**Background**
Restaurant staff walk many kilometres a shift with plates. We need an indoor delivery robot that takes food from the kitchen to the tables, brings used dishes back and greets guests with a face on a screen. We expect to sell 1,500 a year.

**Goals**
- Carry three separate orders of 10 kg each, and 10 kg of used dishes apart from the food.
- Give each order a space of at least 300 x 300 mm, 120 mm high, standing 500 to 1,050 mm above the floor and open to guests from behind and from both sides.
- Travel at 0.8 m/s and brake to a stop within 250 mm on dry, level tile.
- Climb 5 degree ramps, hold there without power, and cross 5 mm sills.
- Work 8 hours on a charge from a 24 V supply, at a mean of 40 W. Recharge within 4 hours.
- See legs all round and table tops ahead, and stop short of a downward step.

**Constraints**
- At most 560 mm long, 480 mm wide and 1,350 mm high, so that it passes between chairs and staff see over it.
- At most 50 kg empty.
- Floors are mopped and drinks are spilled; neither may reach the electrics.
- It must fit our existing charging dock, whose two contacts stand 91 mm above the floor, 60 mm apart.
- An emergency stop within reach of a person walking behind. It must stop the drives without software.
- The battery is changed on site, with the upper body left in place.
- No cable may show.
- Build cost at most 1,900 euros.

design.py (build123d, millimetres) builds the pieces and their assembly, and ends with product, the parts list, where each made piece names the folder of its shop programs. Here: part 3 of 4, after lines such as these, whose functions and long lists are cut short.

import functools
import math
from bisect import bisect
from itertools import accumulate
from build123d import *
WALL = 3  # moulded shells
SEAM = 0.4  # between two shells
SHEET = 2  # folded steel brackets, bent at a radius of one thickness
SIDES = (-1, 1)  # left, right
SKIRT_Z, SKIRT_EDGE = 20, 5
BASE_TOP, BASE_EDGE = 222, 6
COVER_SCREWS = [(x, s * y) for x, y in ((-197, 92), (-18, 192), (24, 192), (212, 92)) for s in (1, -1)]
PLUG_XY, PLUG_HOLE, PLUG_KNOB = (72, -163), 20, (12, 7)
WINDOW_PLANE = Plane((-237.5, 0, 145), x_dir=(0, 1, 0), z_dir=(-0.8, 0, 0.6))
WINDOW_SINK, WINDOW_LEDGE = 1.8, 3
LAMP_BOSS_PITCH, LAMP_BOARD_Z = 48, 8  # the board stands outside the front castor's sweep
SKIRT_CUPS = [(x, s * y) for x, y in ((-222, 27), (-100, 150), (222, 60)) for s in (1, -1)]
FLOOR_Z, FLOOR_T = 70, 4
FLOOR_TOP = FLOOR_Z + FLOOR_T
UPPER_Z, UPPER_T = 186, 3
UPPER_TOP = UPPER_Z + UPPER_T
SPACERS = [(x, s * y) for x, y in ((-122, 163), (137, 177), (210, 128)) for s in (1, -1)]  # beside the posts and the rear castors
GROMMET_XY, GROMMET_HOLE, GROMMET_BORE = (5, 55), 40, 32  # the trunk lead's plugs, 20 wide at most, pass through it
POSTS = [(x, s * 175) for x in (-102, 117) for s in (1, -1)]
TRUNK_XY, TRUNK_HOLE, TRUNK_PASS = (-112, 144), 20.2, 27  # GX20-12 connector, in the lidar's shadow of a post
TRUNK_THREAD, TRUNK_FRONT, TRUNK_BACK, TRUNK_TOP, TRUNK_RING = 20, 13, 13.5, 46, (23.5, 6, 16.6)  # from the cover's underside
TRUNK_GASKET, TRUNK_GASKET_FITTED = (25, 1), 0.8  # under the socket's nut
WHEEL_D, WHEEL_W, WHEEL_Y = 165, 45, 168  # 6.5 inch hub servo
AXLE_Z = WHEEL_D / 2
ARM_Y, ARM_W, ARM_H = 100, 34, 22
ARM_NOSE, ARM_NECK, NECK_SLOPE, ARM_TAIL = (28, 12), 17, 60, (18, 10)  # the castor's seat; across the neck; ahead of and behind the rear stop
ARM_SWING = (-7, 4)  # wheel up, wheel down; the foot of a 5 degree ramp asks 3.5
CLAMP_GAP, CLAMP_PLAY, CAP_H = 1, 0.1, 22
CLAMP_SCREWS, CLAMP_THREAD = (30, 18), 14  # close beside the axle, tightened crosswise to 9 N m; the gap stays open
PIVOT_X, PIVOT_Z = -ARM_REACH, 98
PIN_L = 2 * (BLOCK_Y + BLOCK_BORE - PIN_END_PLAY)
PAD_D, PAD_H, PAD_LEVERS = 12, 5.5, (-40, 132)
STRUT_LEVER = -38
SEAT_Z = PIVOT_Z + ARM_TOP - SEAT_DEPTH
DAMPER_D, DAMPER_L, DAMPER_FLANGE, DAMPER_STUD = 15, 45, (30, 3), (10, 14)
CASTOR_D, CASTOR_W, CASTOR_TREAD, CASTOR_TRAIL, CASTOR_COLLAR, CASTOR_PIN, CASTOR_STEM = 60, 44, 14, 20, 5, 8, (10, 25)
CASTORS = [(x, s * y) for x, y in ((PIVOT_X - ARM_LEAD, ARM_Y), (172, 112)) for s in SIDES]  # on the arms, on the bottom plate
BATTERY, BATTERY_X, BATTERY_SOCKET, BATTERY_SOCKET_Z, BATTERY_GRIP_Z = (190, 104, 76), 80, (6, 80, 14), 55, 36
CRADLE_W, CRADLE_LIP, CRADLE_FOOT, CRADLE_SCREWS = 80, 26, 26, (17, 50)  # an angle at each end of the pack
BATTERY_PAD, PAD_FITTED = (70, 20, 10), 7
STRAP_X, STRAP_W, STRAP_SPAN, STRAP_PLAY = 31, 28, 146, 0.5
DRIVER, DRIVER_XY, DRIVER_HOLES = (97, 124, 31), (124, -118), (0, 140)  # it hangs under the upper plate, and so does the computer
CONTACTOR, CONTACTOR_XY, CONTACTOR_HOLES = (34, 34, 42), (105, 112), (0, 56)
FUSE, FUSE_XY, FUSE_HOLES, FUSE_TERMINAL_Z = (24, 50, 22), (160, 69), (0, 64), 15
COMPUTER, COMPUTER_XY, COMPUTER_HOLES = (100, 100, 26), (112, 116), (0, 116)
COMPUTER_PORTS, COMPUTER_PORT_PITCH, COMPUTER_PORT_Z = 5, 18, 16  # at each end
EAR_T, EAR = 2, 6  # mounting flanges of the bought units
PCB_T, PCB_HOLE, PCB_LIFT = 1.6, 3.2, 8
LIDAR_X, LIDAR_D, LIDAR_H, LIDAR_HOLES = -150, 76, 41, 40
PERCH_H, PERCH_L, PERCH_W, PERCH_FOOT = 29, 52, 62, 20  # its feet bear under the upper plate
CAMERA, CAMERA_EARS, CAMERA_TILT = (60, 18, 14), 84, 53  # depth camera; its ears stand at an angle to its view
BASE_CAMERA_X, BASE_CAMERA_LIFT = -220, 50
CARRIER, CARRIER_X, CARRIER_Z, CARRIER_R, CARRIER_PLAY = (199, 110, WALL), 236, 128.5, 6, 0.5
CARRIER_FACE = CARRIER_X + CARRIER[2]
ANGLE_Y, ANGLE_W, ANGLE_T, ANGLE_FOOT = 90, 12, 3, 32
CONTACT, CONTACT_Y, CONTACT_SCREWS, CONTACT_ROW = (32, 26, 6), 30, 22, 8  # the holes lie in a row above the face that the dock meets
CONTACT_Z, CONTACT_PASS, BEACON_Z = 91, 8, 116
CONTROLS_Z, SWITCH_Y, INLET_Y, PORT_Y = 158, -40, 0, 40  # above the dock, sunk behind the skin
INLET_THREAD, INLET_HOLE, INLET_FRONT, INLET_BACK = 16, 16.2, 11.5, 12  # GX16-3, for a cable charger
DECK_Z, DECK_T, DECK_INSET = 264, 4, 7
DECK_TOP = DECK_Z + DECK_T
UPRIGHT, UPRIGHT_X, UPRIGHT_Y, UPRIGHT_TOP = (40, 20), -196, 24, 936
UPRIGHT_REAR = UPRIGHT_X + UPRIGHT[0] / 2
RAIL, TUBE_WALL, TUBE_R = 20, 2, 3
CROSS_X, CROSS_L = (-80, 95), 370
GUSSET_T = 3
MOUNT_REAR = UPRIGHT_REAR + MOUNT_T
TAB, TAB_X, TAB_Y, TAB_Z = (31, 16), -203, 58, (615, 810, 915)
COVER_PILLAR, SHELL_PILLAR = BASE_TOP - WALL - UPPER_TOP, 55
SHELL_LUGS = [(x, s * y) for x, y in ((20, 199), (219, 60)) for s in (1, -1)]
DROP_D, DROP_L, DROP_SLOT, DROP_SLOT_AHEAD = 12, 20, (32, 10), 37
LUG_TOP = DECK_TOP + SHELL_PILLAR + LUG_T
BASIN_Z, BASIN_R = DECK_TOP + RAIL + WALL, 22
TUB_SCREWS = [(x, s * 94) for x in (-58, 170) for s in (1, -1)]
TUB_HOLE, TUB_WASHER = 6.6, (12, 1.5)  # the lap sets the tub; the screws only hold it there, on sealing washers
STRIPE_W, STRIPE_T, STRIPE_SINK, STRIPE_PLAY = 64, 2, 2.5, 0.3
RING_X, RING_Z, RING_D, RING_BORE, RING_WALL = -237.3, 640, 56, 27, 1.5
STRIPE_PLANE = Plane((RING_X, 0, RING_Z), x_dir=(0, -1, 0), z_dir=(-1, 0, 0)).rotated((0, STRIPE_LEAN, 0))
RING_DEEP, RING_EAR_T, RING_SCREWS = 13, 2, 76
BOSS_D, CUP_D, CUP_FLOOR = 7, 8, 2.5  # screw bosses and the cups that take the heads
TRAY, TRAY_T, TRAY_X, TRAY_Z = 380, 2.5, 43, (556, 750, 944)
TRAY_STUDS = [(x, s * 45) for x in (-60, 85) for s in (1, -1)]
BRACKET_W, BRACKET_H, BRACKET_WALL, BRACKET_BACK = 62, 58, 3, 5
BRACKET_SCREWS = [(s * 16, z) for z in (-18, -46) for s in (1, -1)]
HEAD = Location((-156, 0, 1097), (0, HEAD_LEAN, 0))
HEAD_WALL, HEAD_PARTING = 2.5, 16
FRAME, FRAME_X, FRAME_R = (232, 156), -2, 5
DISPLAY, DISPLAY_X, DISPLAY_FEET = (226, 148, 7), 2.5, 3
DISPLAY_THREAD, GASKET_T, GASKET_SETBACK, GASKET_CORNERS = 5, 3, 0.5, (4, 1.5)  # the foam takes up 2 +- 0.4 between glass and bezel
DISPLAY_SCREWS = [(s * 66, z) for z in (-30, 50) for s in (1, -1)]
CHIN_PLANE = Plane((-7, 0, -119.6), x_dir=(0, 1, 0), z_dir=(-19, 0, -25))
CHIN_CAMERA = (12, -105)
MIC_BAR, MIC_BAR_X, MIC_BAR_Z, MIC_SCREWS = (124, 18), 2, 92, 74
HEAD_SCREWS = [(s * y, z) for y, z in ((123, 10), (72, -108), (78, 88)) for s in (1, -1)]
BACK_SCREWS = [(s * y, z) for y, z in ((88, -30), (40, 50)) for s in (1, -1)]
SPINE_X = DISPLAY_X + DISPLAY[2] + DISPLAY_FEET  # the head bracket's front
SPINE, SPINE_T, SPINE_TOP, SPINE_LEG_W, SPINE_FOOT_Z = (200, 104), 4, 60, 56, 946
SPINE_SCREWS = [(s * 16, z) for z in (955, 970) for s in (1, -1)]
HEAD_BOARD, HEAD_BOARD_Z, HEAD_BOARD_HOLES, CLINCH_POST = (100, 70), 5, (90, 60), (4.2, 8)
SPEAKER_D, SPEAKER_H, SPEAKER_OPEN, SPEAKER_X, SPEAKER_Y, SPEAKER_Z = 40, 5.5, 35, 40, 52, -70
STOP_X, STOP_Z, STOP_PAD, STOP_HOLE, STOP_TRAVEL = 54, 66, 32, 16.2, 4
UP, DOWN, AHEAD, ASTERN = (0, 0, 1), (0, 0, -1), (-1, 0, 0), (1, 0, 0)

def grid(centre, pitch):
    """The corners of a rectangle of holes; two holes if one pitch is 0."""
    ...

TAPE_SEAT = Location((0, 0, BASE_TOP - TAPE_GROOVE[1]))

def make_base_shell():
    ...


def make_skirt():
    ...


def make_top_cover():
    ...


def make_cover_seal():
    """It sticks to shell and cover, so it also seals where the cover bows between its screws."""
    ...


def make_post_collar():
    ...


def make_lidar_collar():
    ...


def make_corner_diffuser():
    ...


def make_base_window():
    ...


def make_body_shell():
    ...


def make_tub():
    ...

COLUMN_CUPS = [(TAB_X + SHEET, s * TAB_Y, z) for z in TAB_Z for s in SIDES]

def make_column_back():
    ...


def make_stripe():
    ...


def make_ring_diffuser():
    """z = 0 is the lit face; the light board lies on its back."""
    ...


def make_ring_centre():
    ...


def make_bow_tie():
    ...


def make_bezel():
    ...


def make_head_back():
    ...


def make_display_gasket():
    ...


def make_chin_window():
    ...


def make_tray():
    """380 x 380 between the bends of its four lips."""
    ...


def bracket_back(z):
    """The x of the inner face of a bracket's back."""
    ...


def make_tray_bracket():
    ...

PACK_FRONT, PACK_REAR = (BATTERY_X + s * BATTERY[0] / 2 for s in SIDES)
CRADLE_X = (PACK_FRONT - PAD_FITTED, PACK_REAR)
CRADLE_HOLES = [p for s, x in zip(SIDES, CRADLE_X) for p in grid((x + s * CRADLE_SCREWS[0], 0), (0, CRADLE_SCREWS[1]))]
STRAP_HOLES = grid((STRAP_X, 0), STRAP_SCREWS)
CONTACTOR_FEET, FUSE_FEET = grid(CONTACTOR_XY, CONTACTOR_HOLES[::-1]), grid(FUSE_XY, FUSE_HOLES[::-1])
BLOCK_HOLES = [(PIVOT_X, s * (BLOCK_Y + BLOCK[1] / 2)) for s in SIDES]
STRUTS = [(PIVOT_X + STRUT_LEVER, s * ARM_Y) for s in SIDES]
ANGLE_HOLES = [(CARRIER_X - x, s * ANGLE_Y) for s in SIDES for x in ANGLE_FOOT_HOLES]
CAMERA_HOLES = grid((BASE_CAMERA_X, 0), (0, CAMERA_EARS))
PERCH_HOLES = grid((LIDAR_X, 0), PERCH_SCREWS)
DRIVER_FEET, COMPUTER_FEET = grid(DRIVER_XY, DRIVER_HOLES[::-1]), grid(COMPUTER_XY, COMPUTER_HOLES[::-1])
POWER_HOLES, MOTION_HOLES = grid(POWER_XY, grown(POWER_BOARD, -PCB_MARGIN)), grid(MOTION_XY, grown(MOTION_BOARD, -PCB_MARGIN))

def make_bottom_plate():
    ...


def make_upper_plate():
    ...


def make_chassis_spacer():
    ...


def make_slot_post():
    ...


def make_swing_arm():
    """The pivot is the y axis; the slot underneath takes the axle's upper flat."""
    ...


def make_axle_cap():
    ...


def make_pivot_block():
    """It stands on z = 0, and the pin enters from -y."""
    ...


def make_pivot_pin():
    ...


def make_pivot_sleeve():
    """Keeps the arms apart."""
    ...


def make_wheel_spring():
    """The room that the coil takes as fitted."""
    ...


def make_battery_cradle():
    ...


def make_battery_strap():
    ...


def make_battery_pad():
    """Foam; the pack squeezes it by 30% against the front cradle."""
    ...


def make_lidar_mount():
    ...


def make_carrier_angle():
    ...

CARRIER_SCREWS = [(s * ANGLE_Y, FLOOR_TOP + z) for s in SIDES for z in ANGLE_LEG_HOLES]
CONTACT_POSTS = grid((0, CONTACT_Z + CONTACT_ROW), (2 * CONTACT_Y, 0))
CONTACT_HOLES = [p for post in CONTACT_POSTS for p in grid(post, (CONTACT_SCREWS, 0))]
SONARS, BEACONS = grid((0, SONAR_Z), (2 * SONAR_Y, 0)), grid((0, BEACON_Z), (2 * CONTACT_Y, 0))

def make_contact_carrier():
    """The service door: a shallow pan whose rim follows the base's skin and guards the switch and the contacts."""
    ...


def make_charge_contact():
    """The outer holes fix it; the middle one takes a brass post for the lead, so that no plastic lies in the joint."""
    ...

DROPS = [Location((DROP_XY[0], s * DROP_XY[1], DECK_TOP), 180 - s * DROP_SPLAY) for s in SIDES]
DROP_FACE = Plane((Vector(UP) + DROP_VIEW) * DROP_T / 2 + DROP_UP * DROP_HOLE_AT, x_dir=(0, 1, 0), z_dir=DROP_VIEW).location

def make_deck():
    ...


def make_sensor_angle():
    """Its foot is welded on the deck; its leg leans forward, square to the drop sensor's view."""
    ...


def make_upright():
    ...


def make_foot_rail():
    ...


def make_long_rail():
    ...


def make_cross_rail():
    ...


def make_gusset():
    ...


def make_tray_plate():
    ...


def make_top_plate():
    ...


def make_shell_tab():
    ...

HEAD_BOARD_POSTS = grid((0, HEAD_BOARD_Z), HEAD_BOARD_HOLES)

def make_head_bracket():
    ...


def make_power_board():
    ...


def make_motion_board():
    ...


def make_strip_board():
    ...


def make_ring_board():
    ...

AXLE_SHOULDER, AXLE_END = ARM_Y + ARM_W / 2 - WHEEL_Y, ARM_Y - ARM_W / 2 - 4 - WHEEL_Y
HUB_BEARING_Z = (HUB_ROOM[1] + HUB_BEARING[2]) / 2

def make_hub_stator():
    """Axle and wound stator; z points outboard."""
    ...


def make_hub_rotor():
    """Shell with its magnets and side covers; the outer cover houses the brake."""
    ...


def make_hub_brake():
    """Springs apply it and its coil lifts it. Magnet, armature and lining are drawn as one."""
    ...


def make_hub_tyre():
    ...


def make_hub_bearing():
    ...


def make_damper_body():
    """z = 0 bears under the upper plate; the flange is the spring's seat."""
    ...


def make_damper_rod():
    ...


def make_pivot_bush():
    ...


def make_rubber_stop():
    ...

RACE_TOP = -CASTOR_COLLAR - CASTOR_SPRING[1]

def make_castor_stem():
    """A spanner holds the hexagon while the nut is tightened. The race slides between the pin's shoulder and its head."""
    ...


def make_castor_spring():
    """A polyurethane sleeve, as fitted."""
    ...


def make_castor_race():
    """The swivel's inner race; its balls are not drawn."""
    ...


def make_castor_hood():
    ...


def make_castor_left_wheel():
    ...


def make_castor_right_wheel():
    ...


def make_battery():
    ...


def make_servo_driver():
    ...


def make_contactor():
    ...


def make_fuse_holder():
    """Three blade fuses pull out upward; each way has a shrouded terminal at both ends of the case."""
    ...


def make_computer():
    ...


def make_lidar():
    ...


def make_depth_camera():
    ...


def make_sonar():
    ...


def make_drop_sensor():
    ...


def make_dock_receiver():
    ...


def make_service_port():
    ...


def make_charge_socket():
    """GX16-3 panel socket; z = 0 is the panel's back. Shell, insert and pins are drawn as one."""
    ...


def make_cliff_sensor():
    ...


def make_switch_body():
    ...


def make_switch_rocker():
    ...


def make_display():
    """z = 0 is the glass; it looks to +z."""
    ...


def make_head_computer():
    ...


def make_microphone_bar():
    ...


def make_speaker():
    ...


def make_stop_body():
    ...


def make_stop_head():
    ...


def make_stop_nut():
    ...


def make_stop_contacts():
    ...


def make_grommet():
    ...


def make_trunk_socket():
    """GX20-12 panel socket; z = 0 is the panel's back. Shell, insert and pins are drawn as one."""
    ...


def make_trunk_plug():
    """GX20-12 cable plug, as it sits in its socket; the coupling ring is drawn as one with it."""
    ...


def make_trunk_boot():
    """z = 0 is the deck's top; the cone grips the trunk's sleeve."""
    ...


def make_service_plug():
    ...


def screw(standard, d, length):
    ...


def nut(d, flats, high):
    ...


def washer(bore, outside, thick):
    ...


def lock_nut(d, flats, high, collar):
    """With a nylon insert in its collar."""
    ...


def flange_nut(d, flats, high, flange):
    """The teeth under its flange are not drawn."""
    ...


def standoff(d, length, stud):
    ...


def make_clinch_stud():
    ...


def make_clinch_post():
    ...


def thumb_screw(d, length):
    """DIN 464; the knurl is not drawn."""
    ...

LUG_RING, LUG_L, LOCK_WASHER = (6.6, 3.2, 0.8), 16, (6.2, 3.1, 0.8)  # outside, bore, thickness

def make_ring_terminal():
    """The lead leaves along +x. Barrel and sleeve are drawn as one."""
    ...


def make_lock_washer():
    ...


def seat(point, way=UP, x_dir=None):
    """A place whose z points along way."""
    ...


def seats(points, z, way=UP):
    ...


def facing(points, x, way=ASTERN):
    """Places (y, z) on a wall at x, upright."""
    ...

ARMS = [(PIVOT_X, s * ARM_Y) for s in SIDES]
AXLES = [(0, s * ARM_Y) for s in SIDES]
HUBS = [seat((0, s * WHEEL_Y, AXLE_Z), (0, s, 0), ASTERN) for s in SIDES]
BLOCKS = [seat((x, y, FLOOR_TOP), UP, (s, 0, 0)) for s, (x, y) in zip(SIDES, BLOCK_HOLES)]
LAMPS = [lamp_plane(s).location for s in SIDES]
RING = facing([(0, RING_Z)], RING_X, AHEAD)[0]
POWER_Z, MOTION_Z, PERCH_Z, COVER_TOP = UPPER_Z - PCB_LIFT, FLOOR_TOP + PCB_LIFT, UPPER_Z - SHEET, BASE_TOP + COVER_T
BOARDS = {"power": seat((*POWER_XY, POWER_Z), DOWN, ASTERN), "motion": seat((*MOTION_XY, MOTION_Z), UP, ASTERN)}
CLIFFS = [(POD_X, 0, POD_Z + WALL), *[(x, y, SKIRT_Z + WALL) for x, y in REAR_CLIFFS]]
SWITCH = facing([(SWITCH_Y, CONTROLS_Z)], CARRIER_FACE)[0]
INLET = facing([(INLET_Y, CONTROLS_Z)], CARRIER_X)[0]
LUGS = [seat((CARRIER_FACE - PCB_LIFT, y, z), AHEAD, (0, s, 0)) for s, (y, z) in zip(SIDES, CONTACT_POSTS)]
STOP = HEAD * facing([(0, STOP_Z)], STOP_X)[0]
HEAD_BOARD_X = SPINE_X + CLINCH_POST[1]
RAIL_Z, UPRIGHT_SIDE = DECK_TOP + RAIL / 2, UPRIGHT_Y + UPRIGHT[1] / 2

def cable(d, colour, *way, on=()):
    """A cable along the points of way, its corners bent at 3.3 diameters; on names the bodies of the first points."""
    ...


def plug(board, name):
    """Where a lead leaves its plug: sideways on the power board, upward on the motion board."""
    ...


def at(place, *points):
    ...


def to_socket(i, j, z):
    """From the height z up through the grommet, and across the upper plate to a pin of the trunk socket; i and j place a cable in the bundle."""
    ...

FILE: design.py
def over_plug(i, j):
    """From the trunk plug up through its boot, and round the tub's corner."""
    x, y, high = TRUNK_XY[0] + 2.2 * i, TRUNK_XY[1] + 2.2 * j, DECK_TOP + 26 + 3 * j
    return [(x, y, BASE_TOP + TRUNK_TOP), (x, y, high), (x - 40, y - 8, high)]


def from_plug(i, j):
    """From the trunk plug, over the drop sensor, to the gap between the uprights."""
    high, front = DECK_TOP + 42 + 3 * j, UPRIGHT_X - 32 - 3 * i
    return [*over_plug(i, j), (front + 40, 105, high), (front + 2, 50, high), (front, 4 * j, high), (front, 4 * j, 350), (UPRIGHT_X - 4 * i, 4 * j, 420)]

def harness():
    """A lead of several cores is drawn as one cable, without its plugs and ties."""
    pack_x, pack_z = PACK_REAR + BATTERY_SOCKET[0], FLOOR_TOP + BATTERY_SOCKET_Z
    (fuse_out, fuse_in), fuse_z = (FUSE_XY[0] + s * FUSE[1] / 2 for s in SIDES), FLOOR_TOP + FUSE_TERMINAL_Z
    heavy, control, charge = (FUSE_XY[1] + k * FUSE[0] / 3 for k in (-1, 0, 1))
    (relay_x, relay_y), relay_z = CONTACTOR_XY, FLOOR_TOP + CONTACTOR[2] + 5
    drive_y, drive_z, pc_z = DRIVER_XY[1] + DRIVER[0] / 2 + 10, UPPER_Z - 11, UPPER_Z - COMPUTER_PORT_Z
    socket_x, socket_low, socket_high = HEAD_BOARD_X + PCB_T + 3, HEAD_BOARD_Z - HEAD_BOARD[1] / 2 + 0.5, HEAD_BOARD_Z + HEAD_BOARD[1] / 2 - 0.5
    over, aisle, rear, plug_z, bay_z, pan_z = FLOOR_TOP + BATTERY[2], drive_y + 21, CARRIER_X - 33, plug("power", "pack").Z, MOTION_Z + 32, SKIRT_Z + 28

    def leave(name, x):
        """Out of a socket of the power board, as far as x."""
        start = plug("power", name)
        return start, (x, start.Y, start.Z)

    def into(name, beside=0):
        """Down into a socket of the motion board."""
        end = plug("motion", name) + Vector(beside, beside)
        return (end.X, end.Y, bay_z), end

    def driver(x, y=aisle):
        """Out of the driver's socket at x, as far as y."""
        return (x, drive_y, drive_z), (x, y, drive_z)

    def computer(end, k, x):
        """From x into the k-th socket at the computer's front (-1) or rear (1) end."""
        y = COMPUTER_XY[1] + (k - (COMPUTER_PORTS + 1) / 2) * COMPUTER_PORT_PITCH
        return (x, y, pc_z), (COMPUTER_XY[0] + end * (COMPUTER[1] / 2 - 2), y, pc_z)

    def from_door(y, z, deep, to_y, to_z=plug_z):
        """A hanging loop, which lets the door come far enough off for a hand to reach the plugs."""
        return (CARRIER_FACE - deep, y, z), (rear, y, z), (rear, y, FLOOR_TOP + 16), (rear, to_y, FLOOR_TOP + 16), (rear, to_y, to_z)

    def neck(i, j):
        return [(UPRIGHT_X - 4 * i, 4 * j, UPRIGHT_TOP + 16), (UPRIGHT_REAR - 5 - 3 * i, 43 * j, UPRIGHT_TOP + 22), *at(HEAD, (socket_x - 3 * i, 43 * j, -100))]

    door, pack, link = (plug("power", name) for name in ("door", "pack", "motion"))
    drives = [
        cable(5, "red", (pack_x, 20, pack_z), (rear + 11, 20, pack_z), (rear + 11, heavy, pack_z), (rear + 11, heavy, fuse_z), (fuse_in, heavy, fuse_z)),
        cable(5, "red", (fuse_out, heavy, fuse_z), (relay_x, heavy, fuse_z), (relay_x, heavy, relay_z + 18), (relay_x + 9, relay_y, relay_z + 18), (relay_x + 9, relay_y, relay_z)),
        cable(5, "red", (relay_x - 9, relay_y, relay_z), (relay_x - 9, relay_y, relay_z + 18), (60, 62, over + 7), (60, aisle, over + 7), (110, aisle, over + 7), *driver(142)[::-1]),
        cable(5, "black", (pack_x, -20, pack_z), (rear + 11, -20, pack_z), (rear + 11, aisle, drive_z), *driver(174)[::-1]),
        *[cable(6, "black", (0, s * (WHEEL_Y + AXLE_END), AXLE_Z), (0, s * 58, AXLE_Z), (-45, s * 58, 112), (-45, s * 58, z), (-20 - 8 * s, aisle, z), (x - 40, aisle, z),
                *driver(x)[::-1], on=[f"{side} arm"] * 2) for s, side, x, z in zip(SIDES, ("left", "right"), (78, 104), (drive_z, drive_z - 9))],
        *[cable(3, "blue", *driver(122 + 2 * s, aisle - 10), (100, aisle - 10 + 2 * s, UPPER_Z - 3), (50 + 2 * s, aisle - 10 + 2 * s, UPPER_Z - 3),
                *leave("brakes", 50 + 2 * s)[::-1]) for s in SIDES],
        cable(4, "grey", (relay_x, relay_y - CONTACTOR[0] / 2, 105), (relay_x, 78, 105), (54, 64, 118), (54, 64, plug_z - 8), *leave("contactor", 54)[::-1]),
        cable(3, "grey", *driver(160, aisle - 10), (rear - 12, aisle - 10, over + 10), (rear - 12, -75, bay_z + 4), (100, -110, bay_z + 4), *into("driver"))]
    supply = [
        cable(3, "red", (fuse_out, control, fuse_z), (fuse_out - 14, control, fuse_z), (fuse_out - 14, control, over - 8), (rear, control, over - 8), *leave("pack", rear)[::-1]),
        cable(3, "black", (pack_x, 0, pack_z), (rear + 5, 0, pack_z), (rear + 5, pack.Y - 4, pack_z + 12), (rear + 5, pack.Y - 4, plug_z), pack),
        cable(4, "orange", (pack_x, 33, pack_z), (rear + 5, 33, pack_z), (rear + 5, charge, pack_z), (rear + 5, charge, fuse_z), (fuse_in, charge, fuse_z)),
        cable(4, "orange", (fuse_out, charge, fuse_z), (fuse_out - 18, charge, fuse_z), (fuse_out - 18, charge, over - 8), (rear + 2, charge, over - 8),
              *leave("pack", rear + 2)[::-1]),
        *[cable(3, colour, *at(lug, (LUG_L, 0, 2), (LUG_L + 12, 0, 2), (LUG_L + 12, 0, 24)), (rear + 4, 3 * s, FLOOR_TOP + 18), (rear + 4, door.Y + 3 * s, plug_z), door)
          for s, lug, colour in zip(SIDES, LUGS, ("black", "red"))],
        cable(4, "grey", *from_door(SWITCH_Y, CONTROLS_Z, 22, door.Y - 10), door),
        cable(4, "orange", *from_door(INLET_Y, CONTROLS_Z, CARRIER[2] + INLET_BACK, door.Y - 30, over - 10), *leave("door", rear - 4)[::-1]),
        cable(3, "red", *leave("computer", 40), *computer(-1, 1, 34)),
        cable(4, "grey", link, (link.X, aisle - 2, plug_z - 4), (rear - 7, aisle - 6, over + 10), (rear - 7, -90, bay_z + 4), *into("power"))]
    senses = [
        cable(3, "grey", *into("computer")[::-1], (rear - 17, -68, bay_z + 8), (rear - 17, -50, over + 8), (rear - 10, 55, over + 8), *computer(1, 2, rear - 10)),
        cable(3, "grey", *from_door(PORT_Y, CONTROLS_Z, 16, control, over - 30), *computer(1, 1, rear + 8)),
        cable(3, "grey", (LIDAR_X, 0, PERCH_Z + PERCH_H), (LIDAR_X, 0, over - 20), (-70, 70, over), *computer(-1, 3, -20)),
        cable(3, "grey", (BASE_CAMERA_X + 4, 20, FLOOR_TOP + BASE_CAMERA_LIFT + 4), (-205, 20, FLOOR_TOP + BASE_CAMERA_LIFT + 4), (-205, 60, over), (-90, 80, pc_z - 5),
              *computer(-1, 4, -20)),
        *[cable(2.5, "grey", *from_door(y, z, deep, -50 + math.copysign(1.5, y), bay_z), (rear - 10, -70, bay_z), *into(name, math.copysign(1, y)))
          for name, points, deep in (("sonar", SONARS, 16), ("beacon", BEACONS, 12)) for y, z in points],
        # The cliff sensors' leads lie loose in the skirt's pan and come up beside the bottom plate, so that the skirt can be lowered.
        *[cable(2.5, "grey", (x, y, z + 12), (x, y, pan_z), *([(x - 24, 0.78 * y, pan_z)] if y else []), (lane, 0, pan_z), (lane, -196, pan_z), (lane, -196, bay_z),
                *into("cliff", k - 1)) for k, ((x, y, z), lane) in enumerate(zip(CLIFFS, (100, 103, 106)))],
        *[cable(2, "grey", *into("trunk", 2 + s)[::-1], (30, -62, bay_z), (10, -62, over + 9), *to_socket(2, 0.45 * s, over + 9)) for s in SIDES],
        *[cable(2, "grey", *over_plug(2, 0.45 * s)[:2], *([(-134, y, DECK_TOP + 26) for y in (85, -70)] if s < 0 else []),
                *at(place * DROP_FACE, (0, 0, -DROP_L - 8), (0, 0, -DROP_L))) for s, place in zip(SIDES, DROPS)]]
    lights = []
    for t, colour in zip(SIDES, ("red", "black")):
        for s, lamp in zip(SIDES, LAMPS):
            start, high = at(lamp, (0.8 * t, 0, LAMP_BOARD_Z - PCB_T - 1.25))[0], bay_z + 16 + 1.6 * s + 0.8 * t
            lights.append(cable(1.5, colour, start, start + Vector(0, 0, 45), (-150, s * 62, high), (-70, s * 62, high), (-60, -72, high), *into("strips", 1.2 * s + 0.6 * t)))
        pin = (1 + 0.35 * t, -1 + 0.35 * t)
        lights += [cable(1.5, colour, *into("trunk", t - 2)[::-1], (30, -65, bay_z + t), (7 + t, -65, over + 9), *to_socket(*pin, over + 9)),
                   cable(1.5, colour, *from_plug(*pin), (UPRIGHT_X - 4 - t, -4 + t, RING_Z), *at(RING, (0.8 * t, 0, -RING_DEEP - PCB_T)))]
    trunk = [
        cable(4, "red", *leave("trunk", 30), *to_socket(-1, 1, pc_z - 4)),
        cable(4, "grey", *computer(-1, 2, 25)[::-1], *to_socket(-1, -1, pc_z - 4)),
        *[cable(2, "yellow", *leave("trunk", 36 + s), *to_socket(1 + 0.3 * s, 1 - 0.4 * s, pc_z)) for s in SIDES],
        *[cable(2, "yellow", *driver(131 + s, aisle + 4 + s), (110, aisle + 4 + s, UPPER_Z - 3), (20, aisle + 4 + s, UPPER_Z - 3), *to_socket(0, 0.45 * s, pc_z)) for s in SIDES]]
    head = [
        cable(4, "red", *from_plug(-1, 1), *neck(-1, 1), *at(HEAD, (socket_x, 22, -52), (socket_x, 22, socket_low))),
        cable(4, "grey", *from_plug(-1, -1), *neck(-1, -1), *at(HEAD, (socket_x, -22, -52), (socket_x, -22, socket_low))),
        *[cable(2, "yellow", *from_plug(*pin), *neck(1 + 0.4 * s, side),
                *at(HEAD, (socket_x + s, 62 * side, -45), (socket_x + s, 62 * side, STOP_Z + 6.6 * s), (STOP_X - 32, 5.8 * side, STOP_Z + 6.6 * s)))
          for s in SIDES for side, pin in ((1, (1 + 0.3 * s, 1 - 0.4 * s)), (-1, (0, 0.45 * s)))],
        cable(1, "orange", *at(HEAD, (DISPLAY_X + DISPLAY[2], 0, HEAD_BOARD_Z), (HEAD_BOARD_X, 0, HEAD_BOARD_Z))),
        *[cable(3, "grey", *at(HEAD, (MIC_BAR_X + PCB_T, y, MIC_BAR_Z - 4), (socket_x, y, MIC_BAR_Z - 8), (socket_x, y, socket_high))) for y in (-26, -18)],
        cable(3, "grey", *at(HEAD, (CHIN_CAMERA[0], -12, CHIN_CAMERA[1]), (23, -12, CHIN_CAMERA[1]), (22, -35, CHIN_CAMERA[1]), (socket_x, -35, -50), (socket_x - 1.5, -35, -24))),
        *[cable(1.5, colour, *at(HEAD, (SPEAKER_X - SPEAKER_H, s * SPEAKER_Y + t, SPEAKER_Z), (26, s * SPEAKER_Y + t, SPEAKER_Z), (socket_x + 2, s * 42 + t, -22),
                                 (socket_x - 2, s * 42 + t, -10)))
          for s in SIDES for t, colour in zip((-2, 2), ("red", "black"))]]
    return drives + supply + senses + lights + trunk + head


# ---------------------------------------------------------------- Entries of the product

def copies(name, last, first=1):
    return [f"{name}-{k}" for k in range(first, last + 1)]


def share(name, each, k):
    """The copies that belong to the k-th of several like groups."""
    return copies(name, each * k, each * (k - 1) + 1)


def put(names, way=UP, travel=60, **more):
    return {"put": [names] if isinstance(names, str) else names, "from": list(way), "travel": travel, **more}


def built(group, steps, way=UP, travel=60, **more):
    return [{"group": group, "steps": steps}, put(f"@{group}", way, travel, **more)]


def first(*names):
    return {"put": list(names)}


def made(material, finish, *names):
    return {name: {"folder": name.lower().replace(" ", "_"), "material": material, "finish": finish} for name in names}


def bought(name, finish=None, material=None, grams=None, **more):
    return {key: value for key, value in {"bought": name, "finish": finish, "material": material, "grams": grams, **more}.items() if value}


def thread(male, d, start, end, pitch=None):
    return {"male": male, "d": d, "pitch": pitch or {3: 0.5, 4: 0.7, 10: 1.5}[d], "from": list(start), "to": list(end)}


def knurled(d, length, head, grams):
    return bought(f"knurled thumb screw M{d} x {length}, with collar, head {head}", "stainless steel", "stainless steel 303", grams,
                  threads=[thread(True, d, (0, 0, 0), (0, 0, -length))])


def pillar(d, length, stud):
    return bought(f"male-female hexagon standoff M{d} x {length} + {stud}, brass", "brass", "brass",
                  threads=[thread(True, d, (0, 0, 0), (0, 0, -stud)), thread(False, d, (0, 0, length), (0, 0, length - 2 * d))])


if __name__ == "__main__":
    stem, castor_hood, left_wheel, right_wheel = make_castor_stem(), make_castor_hood(), make_castor_left_wheel(), make_castor_right_wheel()
    race, castor_spring, cliff, drop, sensor_angle = make_castor_race(), make_castor_spring(), make_cliff_sensor(), make_drop_sensor(), make_sensor_angle()
    block, pad, brake, cradle, post_collar = make_pivot_block(), make_rubber_stop(), make_hub_brake(), make_battery_cradle(), make_post_collar()
    arm, cap, bush, spring, lug, lock_washer = make_swing_arm(), make_axle_cap(), make_pivot_bush(), make_wheel_spring(), make_ring_terminal(), make_lock_washer()
    stator, rotor, tyre, bearing, damper, rod = make_hub_stator(), make_hub_rotor(), make_hub_tyre(), make_hub_bearing(), make_damper_body(), make_damper_rod()
    spacer, post, camera, angle, contact = make_chassis_spacer(), make_slot_post(), make_depth_camera(), make_carrier_angle(), make_charge_contact()
    sonar, receiver, diffuser, strip, speaker = make_sonar(), make_dock_receiver(), make_corner_diffuser(), make_strip_board(), make_speaker()
    upright, foot_rail, long_rail, cross_rail, gusset = make_upright(), make_foot_rail(), make_long_rail(), make_cross_rail(), make_gusset()
    tray_plate, tab, tray, bracket, stud, clinch_post = make_tray_plate(), make_shell_tab(), make_tray(), make_tray_bracket(), make_clinch_stud(), make_clinch_post()
    m3x6, m3x8, m3x10 = (screw("ISO7045", 3, length) for length in (6, 8, 10))
    m4x6, m4x8, m4x10, m5x12, m8_button = (screw("ISO7380", *size) for size in ((4, 6), (4, 8), (4, 10), (5, 12), (8, 16)))
    m8_cap, m3_thumb, m4_thumb = screw("ISO4762", 8, 16), thumb_screw(3, 6), thumb_screw(4, 8)
    m6x12, m6x16, m6x35 = (screw("ISO4762", 6, length) for length in (12, 16, 35))
    tapping, head_screw, column_screw = screw("TAPPING", 2.9, 9.5), screw("TAPPING", 3.5, 13), screw("TAPPING", 3.5, 16)
    m4_nut, m10_nut, tub_pillar, tub_washer = lock_nut(4, 7, 3.2, 5), flange_nut(10, 15, 10, 21.8), standoff(4, RAIL, 6), washer(4.3, *TUB_WASHER)
    board_pillar, camera_pillar, cover_pillar, shell_pillar = standoff(3, PCB_LIFT, 6), standoff(3, BASE_CAMERA_LIFT, 6), standoff(3, COVER_PILLAR, 6), standoff(4, SHELL_PILLAR, 6)

    assembly = Compound(children=[
        Location((0, 0, FLOOR_Z)) * make_bottom_plate(),  # Bottom plate-1
        *[Location((x, y, FLOOR_Z)) * stem for x, y in CASTORS],  # Castor stem
        *[Location((x, y, FLOOR_Z + RACE_TOP)) * castor_spring for x, y in CASTORS],  # Castor spring
        *[Location((x, y, FLOOR_Z)) * race for x, y in CASTORS],  # Castor race
        *[Location((x, y, FLOOR_Z)) * castor_hood for x, y in CASTORS],  # Castor hood
        *[Location((x, y, FLOOR_Z)) * left_wheel for x, y in CASTORS],  # Castor left wheel
        *[Location((x, y, FLOOR_Z)) * right_wheel for x, y in CASTORS],  # Castor right wheel
        *[p * m10_nut for p in seats(CASTORS[:2], FLOOR_Z + ARM_NOSE[1]) + seats(CASTORS[2:], FLOOR_TOP)],  # Castor nut
        *[seat((x + lever, y, FLOOR_TOP), DOWN) * pad for x, y in ARMS for lever in PAD_LEVERS],  # Rubber stop
        *[Location((x, y, PIVOT_Z)) * arm for x, y in ARMS],  # Swing arm
        *[seat((x, y + s * ARM_W / 2, PIVOT_Z), (0, s, 0)) * bush for x, y in ARMS for s in SIDES],  # Pivot bush
        seat((PIVOT_X, -PIN_L / 2, PIVOT_Z), (0, 1, 0)) * make_pivot_pin(),  # Pivot pin-1
        seat((PIVOT_X, 0, PIVOT_Z), (0, 1, 0)) * make_pivot_sleeve(),  # Pivot sleeve-1
        *[p * block for p in BLOCKS],  # Pivot block
        *[p * m6x16 for p in seats(BLOCK_HOLES, FLOOR_Z, DOWN) + seats(BLOCK_HOLES, UPPER_TOP)],  # Block screw
        *[Location((x, y, AXLE_Z - CLAMP_GAP / 2)) * cap for x, y in AXLES],  # Axle cap
        *[p * m6x35 for xy in AXLES for p in seats(grid(xy, CLAMP_SCREWS), AXLE_Z - CLAMP_GAP / 2 - CAP_H, DOWN)],  # Clamp screw
        *[p * stator for p in HUBS],  # Hub stator
        *[p * rotor for p in HUBS],  # Hub rotor
        *[p * tyre for p in HUBS],  # Hub tyre
        *[p * Location((0, 0, s * HUB_BEARING_Z)) * bearing for p in HUBS for s in SIDES],  # Hub bearing
        *[p * brake for p in HUBS],  # Hub brake
        *[p * spring for p in seats(STRUTS, SEAT_Z)],  # Wheel spring
        *[p * damper for p in seats(STRUTS, UPPER_Z)],  # Damper body
        *[p * rod for p in seats(STRUTS, SEAT_Z)],  # Damper rod
        *[p * m10_nut for p in seats(STRUTS, UPPER_TOP)],  # Damper nut

        *[Location((x, 0, FLOOR_TOP), turn) * cradle for x, turn in zip(CRADLE_X, (0, 180))],  # Battery cradle
        *[p * m4x6 for p in seats(CRADLE_HOLES[:2], FLOOR_TOP + SHEET)],  # Cradle screw
        *[p * m4_thumb for p in seats(CRADLE_HOLES[2:], FLOOR_TOP + SHEET)],  # Cradle thumb screw
        Location((BATTERY_X, 0, FLOOR_TOP)) * make_battery(),  # Battery-1
        facing([(0, FLOOR_TOP + CRADLE_LIP - BATTERY_PAD[1] / 2)], CRADLE_X[0])[0] * make_battery_pad(),  # Battery pad-1
        Location((STRAP_X, 0, FLOOR_TOP), 90) * make_battery_strap(),  # Battery strap-1
        *[p * m4x6 for p in seats(STRAP_HOLES, FLOOR_TOP + SHEET)],  # Strap screw
        Location((*CONTACTOR_XY, FLOOR_TOP), 90) * make_contactor(),  # Contactor-1
        *[p * m4_thumb for p in seats(CONTACTOR_FEET, FLOOR_TOP + EAR_T)],  # Contactor screw
        Location((*FUSE_XY, FLOOR_TOP), 90) * make_fuse_holder(),  # Fuse holder-1
        *[p * m4x6 for p in seats(FUSE_FEET, FLOOR_TOP + EAR_T)],  # Unit screw
        *[p * camera_pillar for p in seats(CAMERA_HOLES, FLOOR_TOP)],  # Camera pillar
        Location((BASE_CAMERA_X, 0, FLOOR_TOP + BASE_CAMERA_LIFT)) * camera,  # Depth camera-1
        *[p * m3x6 for p in seats(CAMERA_HOLES, FLOOR_TOP + BASE_CAMERA_LIFT + EAR_T)],  # Camera screw
        *[Location((CARRIER_X, s * ANGLE_Y, FLOOR_TOP)) * angle for s in SIDES],  # Carrier angle
        *[p * m4x8 for p in seats(ANGLE_HOLES, FLOOR_TOP + ANGLE_T)],  # Angle screw
        Location() * make_contact_carrier(),  # Contact carrier-1
        *[p * m3x6 for p in facing(CARRIER_SCREWS, CARRIER_FACE)],  # Carrier screw
        *[p * contact for p in facing(grid((0, CONTACT_Z), (2 * CONTACT_Y, 0)), CARRIER_FACE)],  # Charge contact
        *[p * m3x8 for p in facing(CONTACT_HOLES, CARRIER_X, AHEAD)],  # Contact screw
        *[p * board_pillar for p in facing(CONTACT_POSTS, CARRIER_FACE, AHEAD)],  # Contact post
        *[p * lug for p in LUGS],  # Ring terminal
        *[p * Location((0, 0, LUG_RING[2])) * lock_washer for p in LUGS],  # Lock washer
        *[p * Location((0, 0, LUG_RING[2] + LOCK_WASHER[2])) * m3x6 for p in LUGS],  # Terminal screw
        *[p * sonar for p in facing(SONARS, CARRIER_FACE)],  # Sonar
        *[p * receiver for p in facing(BEACONS, CARRIER_FACE)],  # Dock receiver
        facing([(PORT_Y, CONTROLS_Z)], CARRIER_FACE)[0] * make_service_port(),  # Service port-1
        INLET * make_charge_socket(),  # Charge socket-1
        INLET * Location((0, 0, CARRIER[2])) * nut(INLET_THREAD, 18, 2),  # Charge socket nut-1
        SWITCH * make_switch_body(),  # Main switch-1
        SWITCH * make_switch_rocker(),  # Switch rocker-1

        *[p * spacer for p in seats(SPACERS, FLOOR_TOP)],  # Chassis spacer
        *[p * m6x16 for p in seats(SPACERS, FLOOR_Z, DOWN) + seats(SPACERS, UPPER_TOP)],  # Spacer screw
        Location((0, 0, UPPER_Z)) * make_upper_plate(),  # Upper plate-1
        Location((*GROMMET_XY, UPPER_TOP)) * make_grommet(),  # Grommet-1
        *[p * post for p in seats(POSTS, UPPER_TOP)],  # Slot post
        *[p * m8_cap for p in seats(POSTS, UPPER_Z, DOWN)],  # Post screw
        *[p * board_pillar for p in seats(POWER_HOLES, UPPER_Z, DOWN) + seats(MOTION_HOLES, FLOOR_TOP)],  # Board pillar
        BOARDS["power"] * make_power_board(),  # Power board-1
        BOARDS["motion"] * make_motion_board(),  # Motion board-1
        *[p * m3_thumb for p in seats(POWER_HOLES, POWER_Z - PCB_T, DOWN) + seats(MOTION_HOLES, MOTION_Z + PCB_T)],  # Board screw
        seat((*DRIVER_XY, UPPER_Z), DOWN, (0, 1, 0)) * make_servo_driver(),  # Servo driver-1
        *[p * m3_thumb for p in seats(DRIVER_FEET, UPPER_Z - EAR_T, DOWN)],  # Driver screw
        seat((*COMPUTER_XY, UPPER_Z), DOWN, (0, 1, 0)) * make_computer(),  # Navigation computer-1
        *[p * m3_thumb for p in seats(COMPUTER_FEET, UPPER_Z - EAR_T, DOWN)],  # Computer screw
        Location((LIDAR_X, 0, PERCH_Z)) * make_lidar_mount(),  # Lidar mount-1
        *[p * m3x6 for p in seats(PERCH_HOLES, PERCH_Z, DOWN)],  # Mount screw
        Location((LIDAR_X, 0, PERCH_Z + PERCH_H)) * make_lidar(),  # Lidar-1
        *[p * m3x6 for p in seats(grid((LIDAR_X, 0), (LIDAR_HOLES, LIDAR_HOLES)), PERCH_Z + PERCH_H - SHEET, DOWN)],  # Lidar screw

        *[p * cover_pillar for p in seats(COVER_SCREWS, UPPER_TOP)],  # Cover pillar
        Location() * make_base_shell(),  # Base shell-1
        WINDOW_PLANE.offset(-WINDOW_SINK).location * make_base_window(),  # Base window-1
        *[p * diffuser for p in LAMPS],  # Corner diffuser
        *[p * Location((0, 0, LAMP_BOARD_Z - PCB_T)) * strip for p in LAMPS],  # Strip board
        *[p * q * tapping for p in LAMPS for q in seats(grid((0, 0), (LAMP_BOSS_PITCH, 0)), LAMP_BOARD_Z - PCB_T, DOWN)],  # Strip screw
        TAPE_SEAT * make_cover_seal(),  # Cover seal-1
        Location((0, 0, BASE_TOP)) * make_top_cover(),  # Top cover-1
        *[p * post_collar for p in seats(POSTS, COVER_TOP)],  # Post collar
        Location((LIDAR_X, 0, COVER_TOP)) * make_lidar_collar(),  # Lidar collar-1
        *[p * m3x10 for p in seats(COVER_SCREWS, COVER_TOP)],  # Cover screw
        Location((*PLUG_XY, COVER_TOP)) * make_service_plug(),  # Service plug-1
        Location((*TRUNK_XY, BASE_TOP)) * make_trunk_socket(),  # Trunk socket-1
        Location((*TRUNK_XY, COVER_TOP)) * washer(TRUNK_THREAD, *TRUNK_GASKET),  # Socket gasket-1
        Location((*TRUNK_XY, COVER_TOP + TRUNK_GASKET_FITTED)) * nut(TRUNK_THREAD, 23, 2),  # Socket nut-1
        Location((*TRUNK_XY, BASE_TOP)) * make_trunk_plug(),  # Trunk plug-1
        Location() * make_skirt(),  # Skirt-1
        *[Location(p) * cliff for p in CLIFFS],  # Cliff sensor
        *[p * m4x8 for p in seats(SKIRT_CUPS, FLOOR_Z - WALL, DOWN)],  # Skirt screw

        Location((0, 0, DECK_Z)) * make_deck(),  # Deck-1
        *[p * m8_button for p in seats(POSTS, DECK_TOP)],  # Deck screw
        *[Location((UPRIGHT_X, s * UPRIGHT_Y, DECK_TOP)) * upright for s in SIDES],  # Upright
        *[p * foot_rail for p in facing(grid((0, RAIL_Z), (2 * UPRIGHT_Y, 0)), UPRIGHT_REAR)],  # Foot rail
        *[p * long_rail for p in facing(grid((0, RAIL_Z), (2 * UPRIGHT_Y, 0)), CROSS_X[0] + RAIL / 2)],  # Long rail
        *[seat((x, -CROSS_L / 2, RAIL_Z), (0, 1, 0), UP) * cross_rail for x in CROSS_X],  # Cross rail
        *[seat((0, s * (UPRIGHT_SIDE + GUSSET_T / 2) + GUSSET_T / 2, DECK_TOP), (0, -1, 0), ASTERN) * gusset for s in SIDES],  # Gusset
        *[p * tray_plate for p in facing([(0, z) for z in TRAY_Z[:-1]], UPRIGHT_REAR)],  # Tray plate
        facing([(0, TRAY_Z[-1])], UPRIGHT_REAR)[0] * make_top_plate(),  # Top plate-1
        *[seat((TAB_X, s * UPRIGHT_SIDE, z), ASTERN, (0, s, 0)) * tab for z in TAB_Z for s in SIDES],  # Shell tab
        *[p * sensor_angle for p in DROPS],  # Sensor angle
        *[p * DROP_FACE * drop for p in DROPS],  # Drop sensor
        Location((*TRUNK_XY, DECK_TOP)) * make_trunk_boot(),  # Trunk boot-1

        *[p * shell_pillar for p in seats(SHELL_LUGS, DECK_TOP)],  # Shell pillar
        Location() * make_body_shell(),  # Body shell-1
        *[p * m4x8 for p in seats(SHELL_LUGS, LUG_TOP)],  # Shell screw
        STRIPE_PLANE.offset(-STRIPE_SINK).location * make_stripe(),  # Stripe-1
        RING * make_ring_diffuser(),  # Ring diffuser-1
        RING * Location((0, 0, -STRIPE_T)) * make_ring_centre(),  # Ring centre-1
        RING * Location((0, 0, -RING_DEEP - PCB_T)) * make_ring_board(),  # Ring board-1
        *[RING * p * tapping for p in seats(grid((0, 0), (0, RING_SCREWS)), -RING_DEEP - PCB_T, DOWN)],  # Ring screw
        Location() * make_bow_tie(),  # Bow tie-1
        *[p * tub_pillar for p in seats(TUB_SCREWS, DECK_TOP)],  # Tub pillar
        Location() * make_tub(),  # Tub-1
        *[p * tub_washer for p in seats(TUB_SCREWS, BASIN_Z)],  # Tub washer
        *[p * m4x10 for p in seats(TUB_SCREWS, BASIN_Z + TUB_WASHER[1])],  # Tub screw
        Location() * make_column_back(),  # Column back-1
        *[seat((x + CUP_FLOOR, y, z), ASTERN) * column_screw for x, y, z in COLUMN_CUPS],  # Column screw

        *[Location((0, 0, z)) * bracket for z in TRAY_Z],  # Tray bracket
        *[seat((bracket_back(drop) + 0.03, y, z + drop), ASTERN) * m6x12 for z in TRAY_Z for y, drop in BRACKET_SCREWS],  # Bracket screw
        *[Location((TRAY_X, 0, z)) * tray for z in TRAY_Z],  # Tray
        *[p * stud for z in TRAY_Z for p in seats(TRAY_STUDS, z + TRAY_T, DOWN)],  # Tray stud
        *[p * m4_nut for z in TRAY_Z for p in seats(TRAY_STUDS, z - BRACKET_WALL, DOWN)],  # Tray nut

        HEAD * make_head_bracket(),  # Head bracket-1
        *[p * m5x12 for p in facing(SPINE_SCREWS, MOUNT_REAR + SPINE_T)],  # Neck screw

        *[HEAD * p * clinch_post for p in facing(HEAD_BOARD_POSTS, SPINE_X)],  # Clinch post
        HEAD * facing([(0, 0)], DISPLAY_X, AHEAD)[0] * make_display(),  # Display-1
        *[HEAD * p * m3x8 for p in facing(DISPLAY_SCREWS, SPINE_X + SPINE_T)],  # Display screw
        HEAD * facing([(0, HEAD_BOARD_Z)], HEAD_BOARD_X)[0] * make_head_computer(),  # Head computer-1
        *[HEAD * p * m3x6 for p in facing(HEAD_BOARD_POSTS, HEAD_BOARD_X + PCB_T)],  # Head board screw
        HEAD * make_head_back(),  # Head back-1
        *[HEAD * p * m4x8 for p in facing(BACK_SCREWS, SPINE_X + SPINE_T + CUP_FLOOR)],  # Back screw
        *[HEAD * p * speaker for p in facing(grid((0, SPEAKER_Z), (2 * SPEAKER_Y, 0)), SPEAKER_X)],  # Speaker
        STOP * make_stop_body(),  # Stop body-1
        STOP * make_stop_head(),  # Stop head-1
        STOP * Location((0, 0, 2 - HEAD_WALL)) * make_stop_nut(),  # Stop nut-1
        STOP * make_stop_contacts(),  # Stop contacts-1
        HEAD * make_bezel(),  # Bezel-1
        HEAD * facing([(0, 0)], FRAME_X + HEAD_WALL)[0] * make_display_gasket(),  # Display gasket-1
        *[HEAD * p * head_screw for p in facing(HEAD_SCREWS, HEAD_PARTING - SEAM / 2 + CUP_FLOOR)],  # Bezel screw
        HEAD * CHIN_PLANE.location * make_chin_window(),  # Chin window-1
        HEAD * seat((CHIN_CAMERA[0], 0, CHIN_CAMERA[1]), AHEAD, UP) * camera,  # Depth camera-2
        *[HEAD * p * tapping for p in facing(grid((0, CHIN_CAMERA[1]), (CAMERA_EARS, 0)), CHIN_CAMERA[0])],  # Chin screw
        HEAD * facing([(0, MIC_BAR_Z)], MIC_BAR_X)[0] * make_microphone_bar(),  # Microphone bar-1
        *[HEAD * p * tapping for p in facing(grid((0, MIC_BAR_Z), (MIC_SCREWS, 0)), MIC_BAR_X + PCB_T)],  # Microphone screw
    ])

    STEEL, BAR, WHITE, BLACK, ZINC = "mild steel S235", "free-cutting steel 11SMnPb30", "white plastic", "black plastic", "zinc steel"
    HUB = "hub servo motor 6.5 inch, 24 V 160 W, with encoder and spring-applied brake 4 N m"
    CASTOR = "sprung twin-wheel castor 60, soft polyurethane treads, ball bearings, stroke 5, 40 N/mm, preload 80 N, M10 x 25, 50 kg"
    DAMPER = "oil damper 15 x 45, stroke 12, 5 N s/mm, M10 stud, sprung rod"
    ROCKER, BUTTON = "round rocker switch, hole 20, on-off-on, 10 A 250 V", "emergency stop button 16 mm, 30 mm head, twist release, 2 NC"
    SOCKET, CHARGER = "circular panel socket with nut, type GX20-12, 5 A", "circular panel socket with nut, type GX16-3, 7 A"
    FASTENERS = {  # machine screws come with a locking patch on the thread, which is not drawn
        "ISO7045 M3x8": ["Display screw", "Contact screw"], "ISO7045 M3x10": ["Cover screw"],
        "ISO7045 M3x6": ["Terminal screw", "Camera screw", "Carrier screw", "Lidar screw", "Mount screw", "Head board screw"],
        "ISO7380 M4x6": ["Cradle screw", "Strap screw", "Unit screw"], "ISO7380 M4x8": ["Angle screw", "Skirt screw", "Shell screw", "Back screw"],
        "ISO7380 M4x10": ["Tub screw"], "ISO7380 M5x12": ["Neck screw"],
        "ISO4762 M6x12": ["Bracket screw"], "ISO4762 M6x16": ["Spacer screw", "Block screw"], "ISO4762 M6x35": ["Clamp screw"], "ISO4762 M8x16": ["Post screw"], "ISO7380 M8x16": ["Deck screw"],
        "TAPPING 2.9x9.5": ["Strip screw", "Ring screw", "Chin screw", "Microphone screw"], "TAPPING 3.5x13": ["Bezel screw"], "TAPPING 3.5x16": ["Column screw"],
        "ISO10511 M4": ["Tray nut"], "STUD M4x12": ["Tray stud"], "STANDOFF M3x8": ["Clinch post"], "FOOT 12x5.5": ["Rubber stop"]}
    SIDE_NAMES = [(1, -1, "left"), (2, 1, "right")]
    STROKE = [round(s - STRUT_LEVER * math.sin(math.radians(swing))) for s, swing in zip(SIDES, ARM_SWING)]
    CASTOR_SEATS = list(zip(range(1, 5), ("left arm", "right arm", "frame", "frame"), CASTORS))

    product = {
        "name": "Restaurant food delivery robot",
        "yearly": 1500,
        "pieces": {
            **made("ABS", WHITE, "Base shell", "Skirt", "Top cover", "Body shell"),
            **made("ABS", BLACK, "Tub", "Column back", "Bow tie", "Bezel", "Head back", "Contact carrier"),
            **made("acrylic", BLACK, "Stripe", "Ring centre", "Base window", "Chin window"),
            **made("PC", "#1050f0 plastic", "Corner diffuser"),
            **made("PC", "#60f0e8 plastic", "Ring diffuser"),
            **made("aluminium 5052-H32", "black paint", "Tray"),
            **made("aluminium A380", "black paint", "Tray bracket"),
            **made("aluminium 6061-T6", "aluminium", "Swing arm", "Axle cap", "Pivot block", "Pivot sleeve"),
            **made(STEEL, ZINC, "Bottom plate", "Upper plate", "Battery cradle", "Battery strap", "Lidar mount", "Carrier angle"),
            **made("structural steel S355", ZINC, "Head bracket"),
            **made(STEEL, "black paint", "Deck", "Upright", "Foot rail", "Long rail", "Cross rail", "Gusset", "Tray plate", "Top plate", "Shell tab", "Sensor angle"),
            **made(BAR, ZINC, "Chassis spacer"),
            **made(BAR, "blackened steel", "Slot post"),
            **made("stainless steel 303", "stainless steel", "Pivot pin"),
            **made("spring steel", "blackened steel", "Wheel spring"),
            **made("brass C260", "nickel", "Charge contact"),
            **made("foam", "black foam", "Battery pad", "Display gasket"),
            **made("rubber EPDM", WHITE, "Post collar", "Lidar collar"),
            **made("FR4", "green plastic", "Power board", "Motion board"),
            **made("FR4", WHITE, "Strip board", "Ring board"),
            **{name: bought(standard) for standard, names in FASTENERS.items() for name in names},
            **{name: bought("serrated flange nut M10, class 8, zinc plated, DIN 6923", ZINC, "steel", 13, threads=[thread(False, 10, (0, 0, 0), (0, 0, 10))])
               for name in ("Castor nut", "Damper nut")},
            "Hub stator": bought(HUB, "steel", "steel", 1350),
            "Hub rotor": bought(HUB, "black paint", "aluminium", 1200),
            "Hub tyre": bought(HUB, "dark grey rubber", "TPU", 330),
            "Hub bearing": bought(HUB, "steel", "steel", 39),
            "Hub brake": bought(HUB, "steel", "steel", 320),
            "Castor stem": bought(CASTOR, ZINC, "steel", 44, threads=[thread(True, CASTOR_STEM[0], (0, 0, 0), (0, 0, CASTOR_STEM[1]))]),
            "Castor spring": bought(CASTOR, "red rubber", "TPU", 2),
            "Castor race": bought(CASTOR, ZINC, "steel", 12),
            "Castor hood": bought(CASTOR, "light grey plastic", "PA6", 36),
            **{f"Castor {side} wheel": bought(CASTOR, "grey rubber", "TPU", 42) for _, _, side in SIDE_NAMES},
            "Damper body": bought(DAMPER, ZINC, "steel", 65, threads=[thread(True, DAMPER_STUD[0], (0, 0, 0), (0, 0, DAMPER_STUD[1]))]),
            "Damper rod": bought(DAMPER, "chrome", "steel", 9),
            "Pivot bush": bought("flanged plain bush 16 x 18 x 12, flange 24, plastic, bore E10 once pressed into H7", "dark grey plastic", "acetal (POM)", 1.2),
            "Battery": bought("lithium battery pack 24 V 15 Ah with protection board and thermistor", "blue plastic", "ABS", 2600),
            **{name: knurled(4, 8, "16 x 9.5", 8.4) for name in ("Cradle thumb screw", "Contactor screw")},
            **{name: knurled(3, 6, "12 x 7.5", 3.5) for name in ("Board screw", "Driver screw", "Computer screw")},
            "Tub washer": bought("stainless washer M4 with bonded EPDM face, 4.3 x 12 x 1.5", "stainless steel", "stainless steel 304", 0.8),
            "Ring terminal": bought("insulated ring lug for an M3 screw and 1.5 mm2 wire", "tin", "copper", 0.7),
            "Lock washer": bought("spring lock washer M3, DIN 127 B, 3.1 x 6.2 x 0.8", ZINC, "spring steel", 0.1),
            "Charge socket": bought(CHARGER, "nickel", "zinc", 12, threads=[thread(True, INLET_THREAD, (0, 0, 0), (0, 0, INLET_FRONT), 1)]),
            "Charge socket nut": bought(CHARGER, "nickel", "brass", 1.4, threads=[thread(False, INLET_THREAD, (0, 0, 0), (0, 0, 2), 1)]),
            "Service port": bought("USB-C panel socket 14 mm with lead, snap-in", BLACK, "ABS", 5),
            "Cover seal": bought("foam sealing tape 6 x 1.5, closed-cell EPDM, self-adhesive on both faces", "black foam", "foam", 2),
            "Servo driver": bought("dual servo driver 24 V, 2 x 15 A, 30 A peak, CAN, stop input", "black paint", "aluminium", 430),
            "Contactor": bought("DC contactor 50 A, coil 24 V 3 W", BLACK, "PA6", 120),
            "Fuse holder": bought("three-way blade fuse block, 40 A, 7.5 A and 10 A, 32 V", BLACK, "PA6", 60),
            "Navigation computer": bought("fanless navigation computer 12 V 12 W with wireless", "aluminium", "aluminium", 350),
            "Lidar": bought("lidar 360 degrees, 25 m, 5 V 2.5 W, USB", BLACK, "PC", 190,
                            threads=[thread(False, 3, (x, y, 0), (x, y, 6)) for x, y in grid((0, 0), (LIDAR_HOLES, LIDAR_HOLES))]),
            "Depth camera": bought("depth camera module 5 V 1.5 W, USB", BLACK, "aluminium", 40),
            "Sonar": bought("ultrasonic sensor 14 mm, 5 V, snap-in", BLACK, "ABS", 8),
            "Dock receiver": bought("infrared beacon receiver 8 mm, 5 V, snap-in", BLACK, "ABS", 2),
            "Cliff sensor": bought("infrared cliff sensor 5 V, open collector", BLACK, "ABS", 5),
            "Drop sensor": bought("time-of-flight distance sensor 12 mm, 1 m, 12 V 0.2 W, open collector, snap-in", BLACK, "ABS", 6),
            "Main switch": bought(ROCKER, BLACK, "PA6", 4),
            "Switch rocker": bought(ROCKER, BLACK, "PA6", 1),
            "Display": bought("touch display 10.1 inch, 1280 x 800, 12 V 3 W", "#f2f2f4 plastic", "glass", 380,
                              threads=[thread(False, 3, (-y, z, -DISPLAY[2] - DISPLAY_FEET), (-y, z, DISPLAY_THREAD - DISPLAY[2] - DISPLAY_FEET)) for y, z in DISPLAY_SCREWS]),
            "Head computer": bought("single-board computer 12 V 4 W with wireless and amplifier", "green plastic", "FR4", 70),
            "Microphone bar": bought("four-microphone array with camera, 5 V, USB", BLACK, "FR4", 14),
            "Speaker": bought("film-cone loudspeaker 40 mm, 8 ohm, 2 W", BLACK, "steel", 12),
            "Stop body": bought(BUTTON, "yellow plastic", "PA6", 4, threads=[thread(True, 16, (0, 0, -0.5), (0, 0, -9.5), 1)]),
            "Stop head": bought(BUTTON, "red plastic", "PA6", 6),
            "Stop nut": bought(BUTTON, BLACK, "PA6", 1, threads=[thread(False, 16, (0, 0, -2), (0, 0, -6), 1)]),
            "Stop contacts": bought(BUTTON, "dark grey plastic", "PA6", 8),
            "Grommet": bought("rubber grommet for a 40 mm hole, 40 x 32, 3 mm panel", "black rubber", "rubber"),
            "Trunk boot": bought("EPDM cone grommet for a 25 mm hole, 25 x 12, 4 mm panel", "black rubber", "rubber EPDM"),
            "Socket gasket": bought("flat EPDM washer 20 x 25 x 1", "black rubber", "rubber EPDM"),
            "Trunk socket": bought(SOCKET, "nickel", "zinc", 20, threads=[thread(True, TRUNK_THREAD, (0, 0, 0), (0, 0, TRUNK_FRONT), 1)]),
            "Socket nut": bought(SOCKET, "nickel", "brass", 2.4, threads=[thread(False, TRUNK_THREAD, (0, 0, 0), (0, 0, 2), 1)]),
            "Trunk plug": bought("circular cable plug with coupling ring and cable clamp, type GX20-12, 5 A", "nickel", "zinc", 42,
                                 threads=[thread(False, TRUNK_THREAD, (0, 0, TRUNK_RING[1]), (0, 0, TRUNK_FRONT), 1)]),
            "Service plug": bought("hole plug 20 mm with pull knob, head 24, panel 0.8 to 3.2", WHITE, "PA6", 2),
            "Board pillar": pillar(3, PCB_LIFT, 6),
            "Contact post": pillar(3, PCB_LIFT, 6),
            "Camera pillar": pillar(3, BASE_CAMERA_LIFT, 6),
            "Cover pillar": pillar(3, COVER_PILLAR, 6),
            "Tub pillar": pillar(4, RAIL, 6),
            "Shell pillar": pillar(4, SHELL_PILLAR, 6)},
        "bodies": {
            "frame": ["Bottom plate-1"],
            **{f"{side} arm": [f"Swing arm-{k}", f"Axle cap-{k}", f"Hub stator-{k}", f"Hub brake-{k}", f"Castor stem-{k}", f"Castor spring-{k}", f"Castor nut-{k}",
                               *share("Pivot bush", 2, k), *share("Clamp screw", 4, k)] for k, _, side in SIDE_NAMES},
            **{f"{side} wheel": [f"Hub rotor-{k}", f"Hub tyre-{k}", *share("Hub bearing", 2, k)] for k, _, side in SIDE_NAMES},
            **{f"{side} damper rod": [f"Damper rod-{k}"] for k, _, side in SIDE_NAMES},
            **{f"castor {k} race": [f"Castor race-{k}"] for k in range(1, 5)},
            **{f"castor {k}": [f"Castor hood-{k}"] for k in range(1, 5)},
            **{f"castor {k} {side} wheel": [f"Castor {side} wheel-{k}"] for k in range(1, 5) for _, _, side in SIDE_NAMES},
            "rocker": ["Switch rocker-1"],
            "stop button": ["Stop head-1"]},
        "joins": [
            # The frame is MIG welded in a jig.
            *[[name, "Deck-1", "weld"] for piece in ("Upright", "Foot rail", "Long rail", "Cross rail", "Gusset", "Sensor angle") for name in copies(piece, 2)],
            *[[f"{a}-{k}", f"{b}-{k}", "weld"] for a, b in (("Foot rail", "Upright"), ("Gusset", "Upright"), ("Gusset", "Foot rail")) for k in (1, 2)],
            *[[rail, "Cross rail-1", "weld"] for rail in copies("Foot rail", 2) + copies("Long rail", 2)],
            *[[rail, "Cross rail-2", "weld"] for rail in copies("Long rail", 2)],
            *[[plate, tube, "weld"] for plate in [*copies("Tray plate", 2), "Top plate-1"] for tube in copies("Upright", 2)],
            *[[f"Shell tab-{k + 1}", f"Upright-{k % 2 + 1}", "weld"] for k in range(6)],
            *[[name, f"Swing arm-{k}", "press"] for k in (1, 2) for name in share("Pivot bush", 2, k)],
            *[[name, f"Tray-{k}", "press"] for k in (1, 2, 3) for name in share("Tray stud", 4, k)],
            *[[name, "Head bracket-1", "press"] for name in copies("Clinch post", 4)],
            *[[name, "Contact carrier-1", "snap"] for name in [*copies("Sonar", 2), *copies("Dock receiver", 2), "Service port-1", "Main switch-1"]],
            ["Service plug-1", "Top cover-1", "snap"],
            *[[f"Drop sensor-{k}", f"Sensor angle-{k}", "snap"] for k in (1, 2)],
            *[[name, "Bottom plate-1", "glue"] for name in copies("Rubber stop", 4)],
            *[[name, "Base shell-1", "glue"] for name in ["Base window-1", "Cover seal-1", *copies("Corner diffuser", 2)]],
            *[[name, "Top cover-1", "glue"] for name in [*copies("Post collar", 4), "Lidar collar-1", "Cover seal-1"]],
            *[[name, "Skirt-1", "glue"] for name in copies("Cliff sensor", 3)],
            *[[name, "Head back-1", "glue"] for name in copies("Speaker", 2)],
            ["Stripe-1", "Body shell-1", "glue"], ["Bow tie-1", "Body shell-1", "glue"], ["Ring centre-1", "Ring diffuser-1", "glue"],
            ["Chin window-1", "Bezel-1", "glue"], ["Display gasket-1", "Bezel-1", "glue"], ["Battery pad-1", "Battery cradle-1", "glue"]],
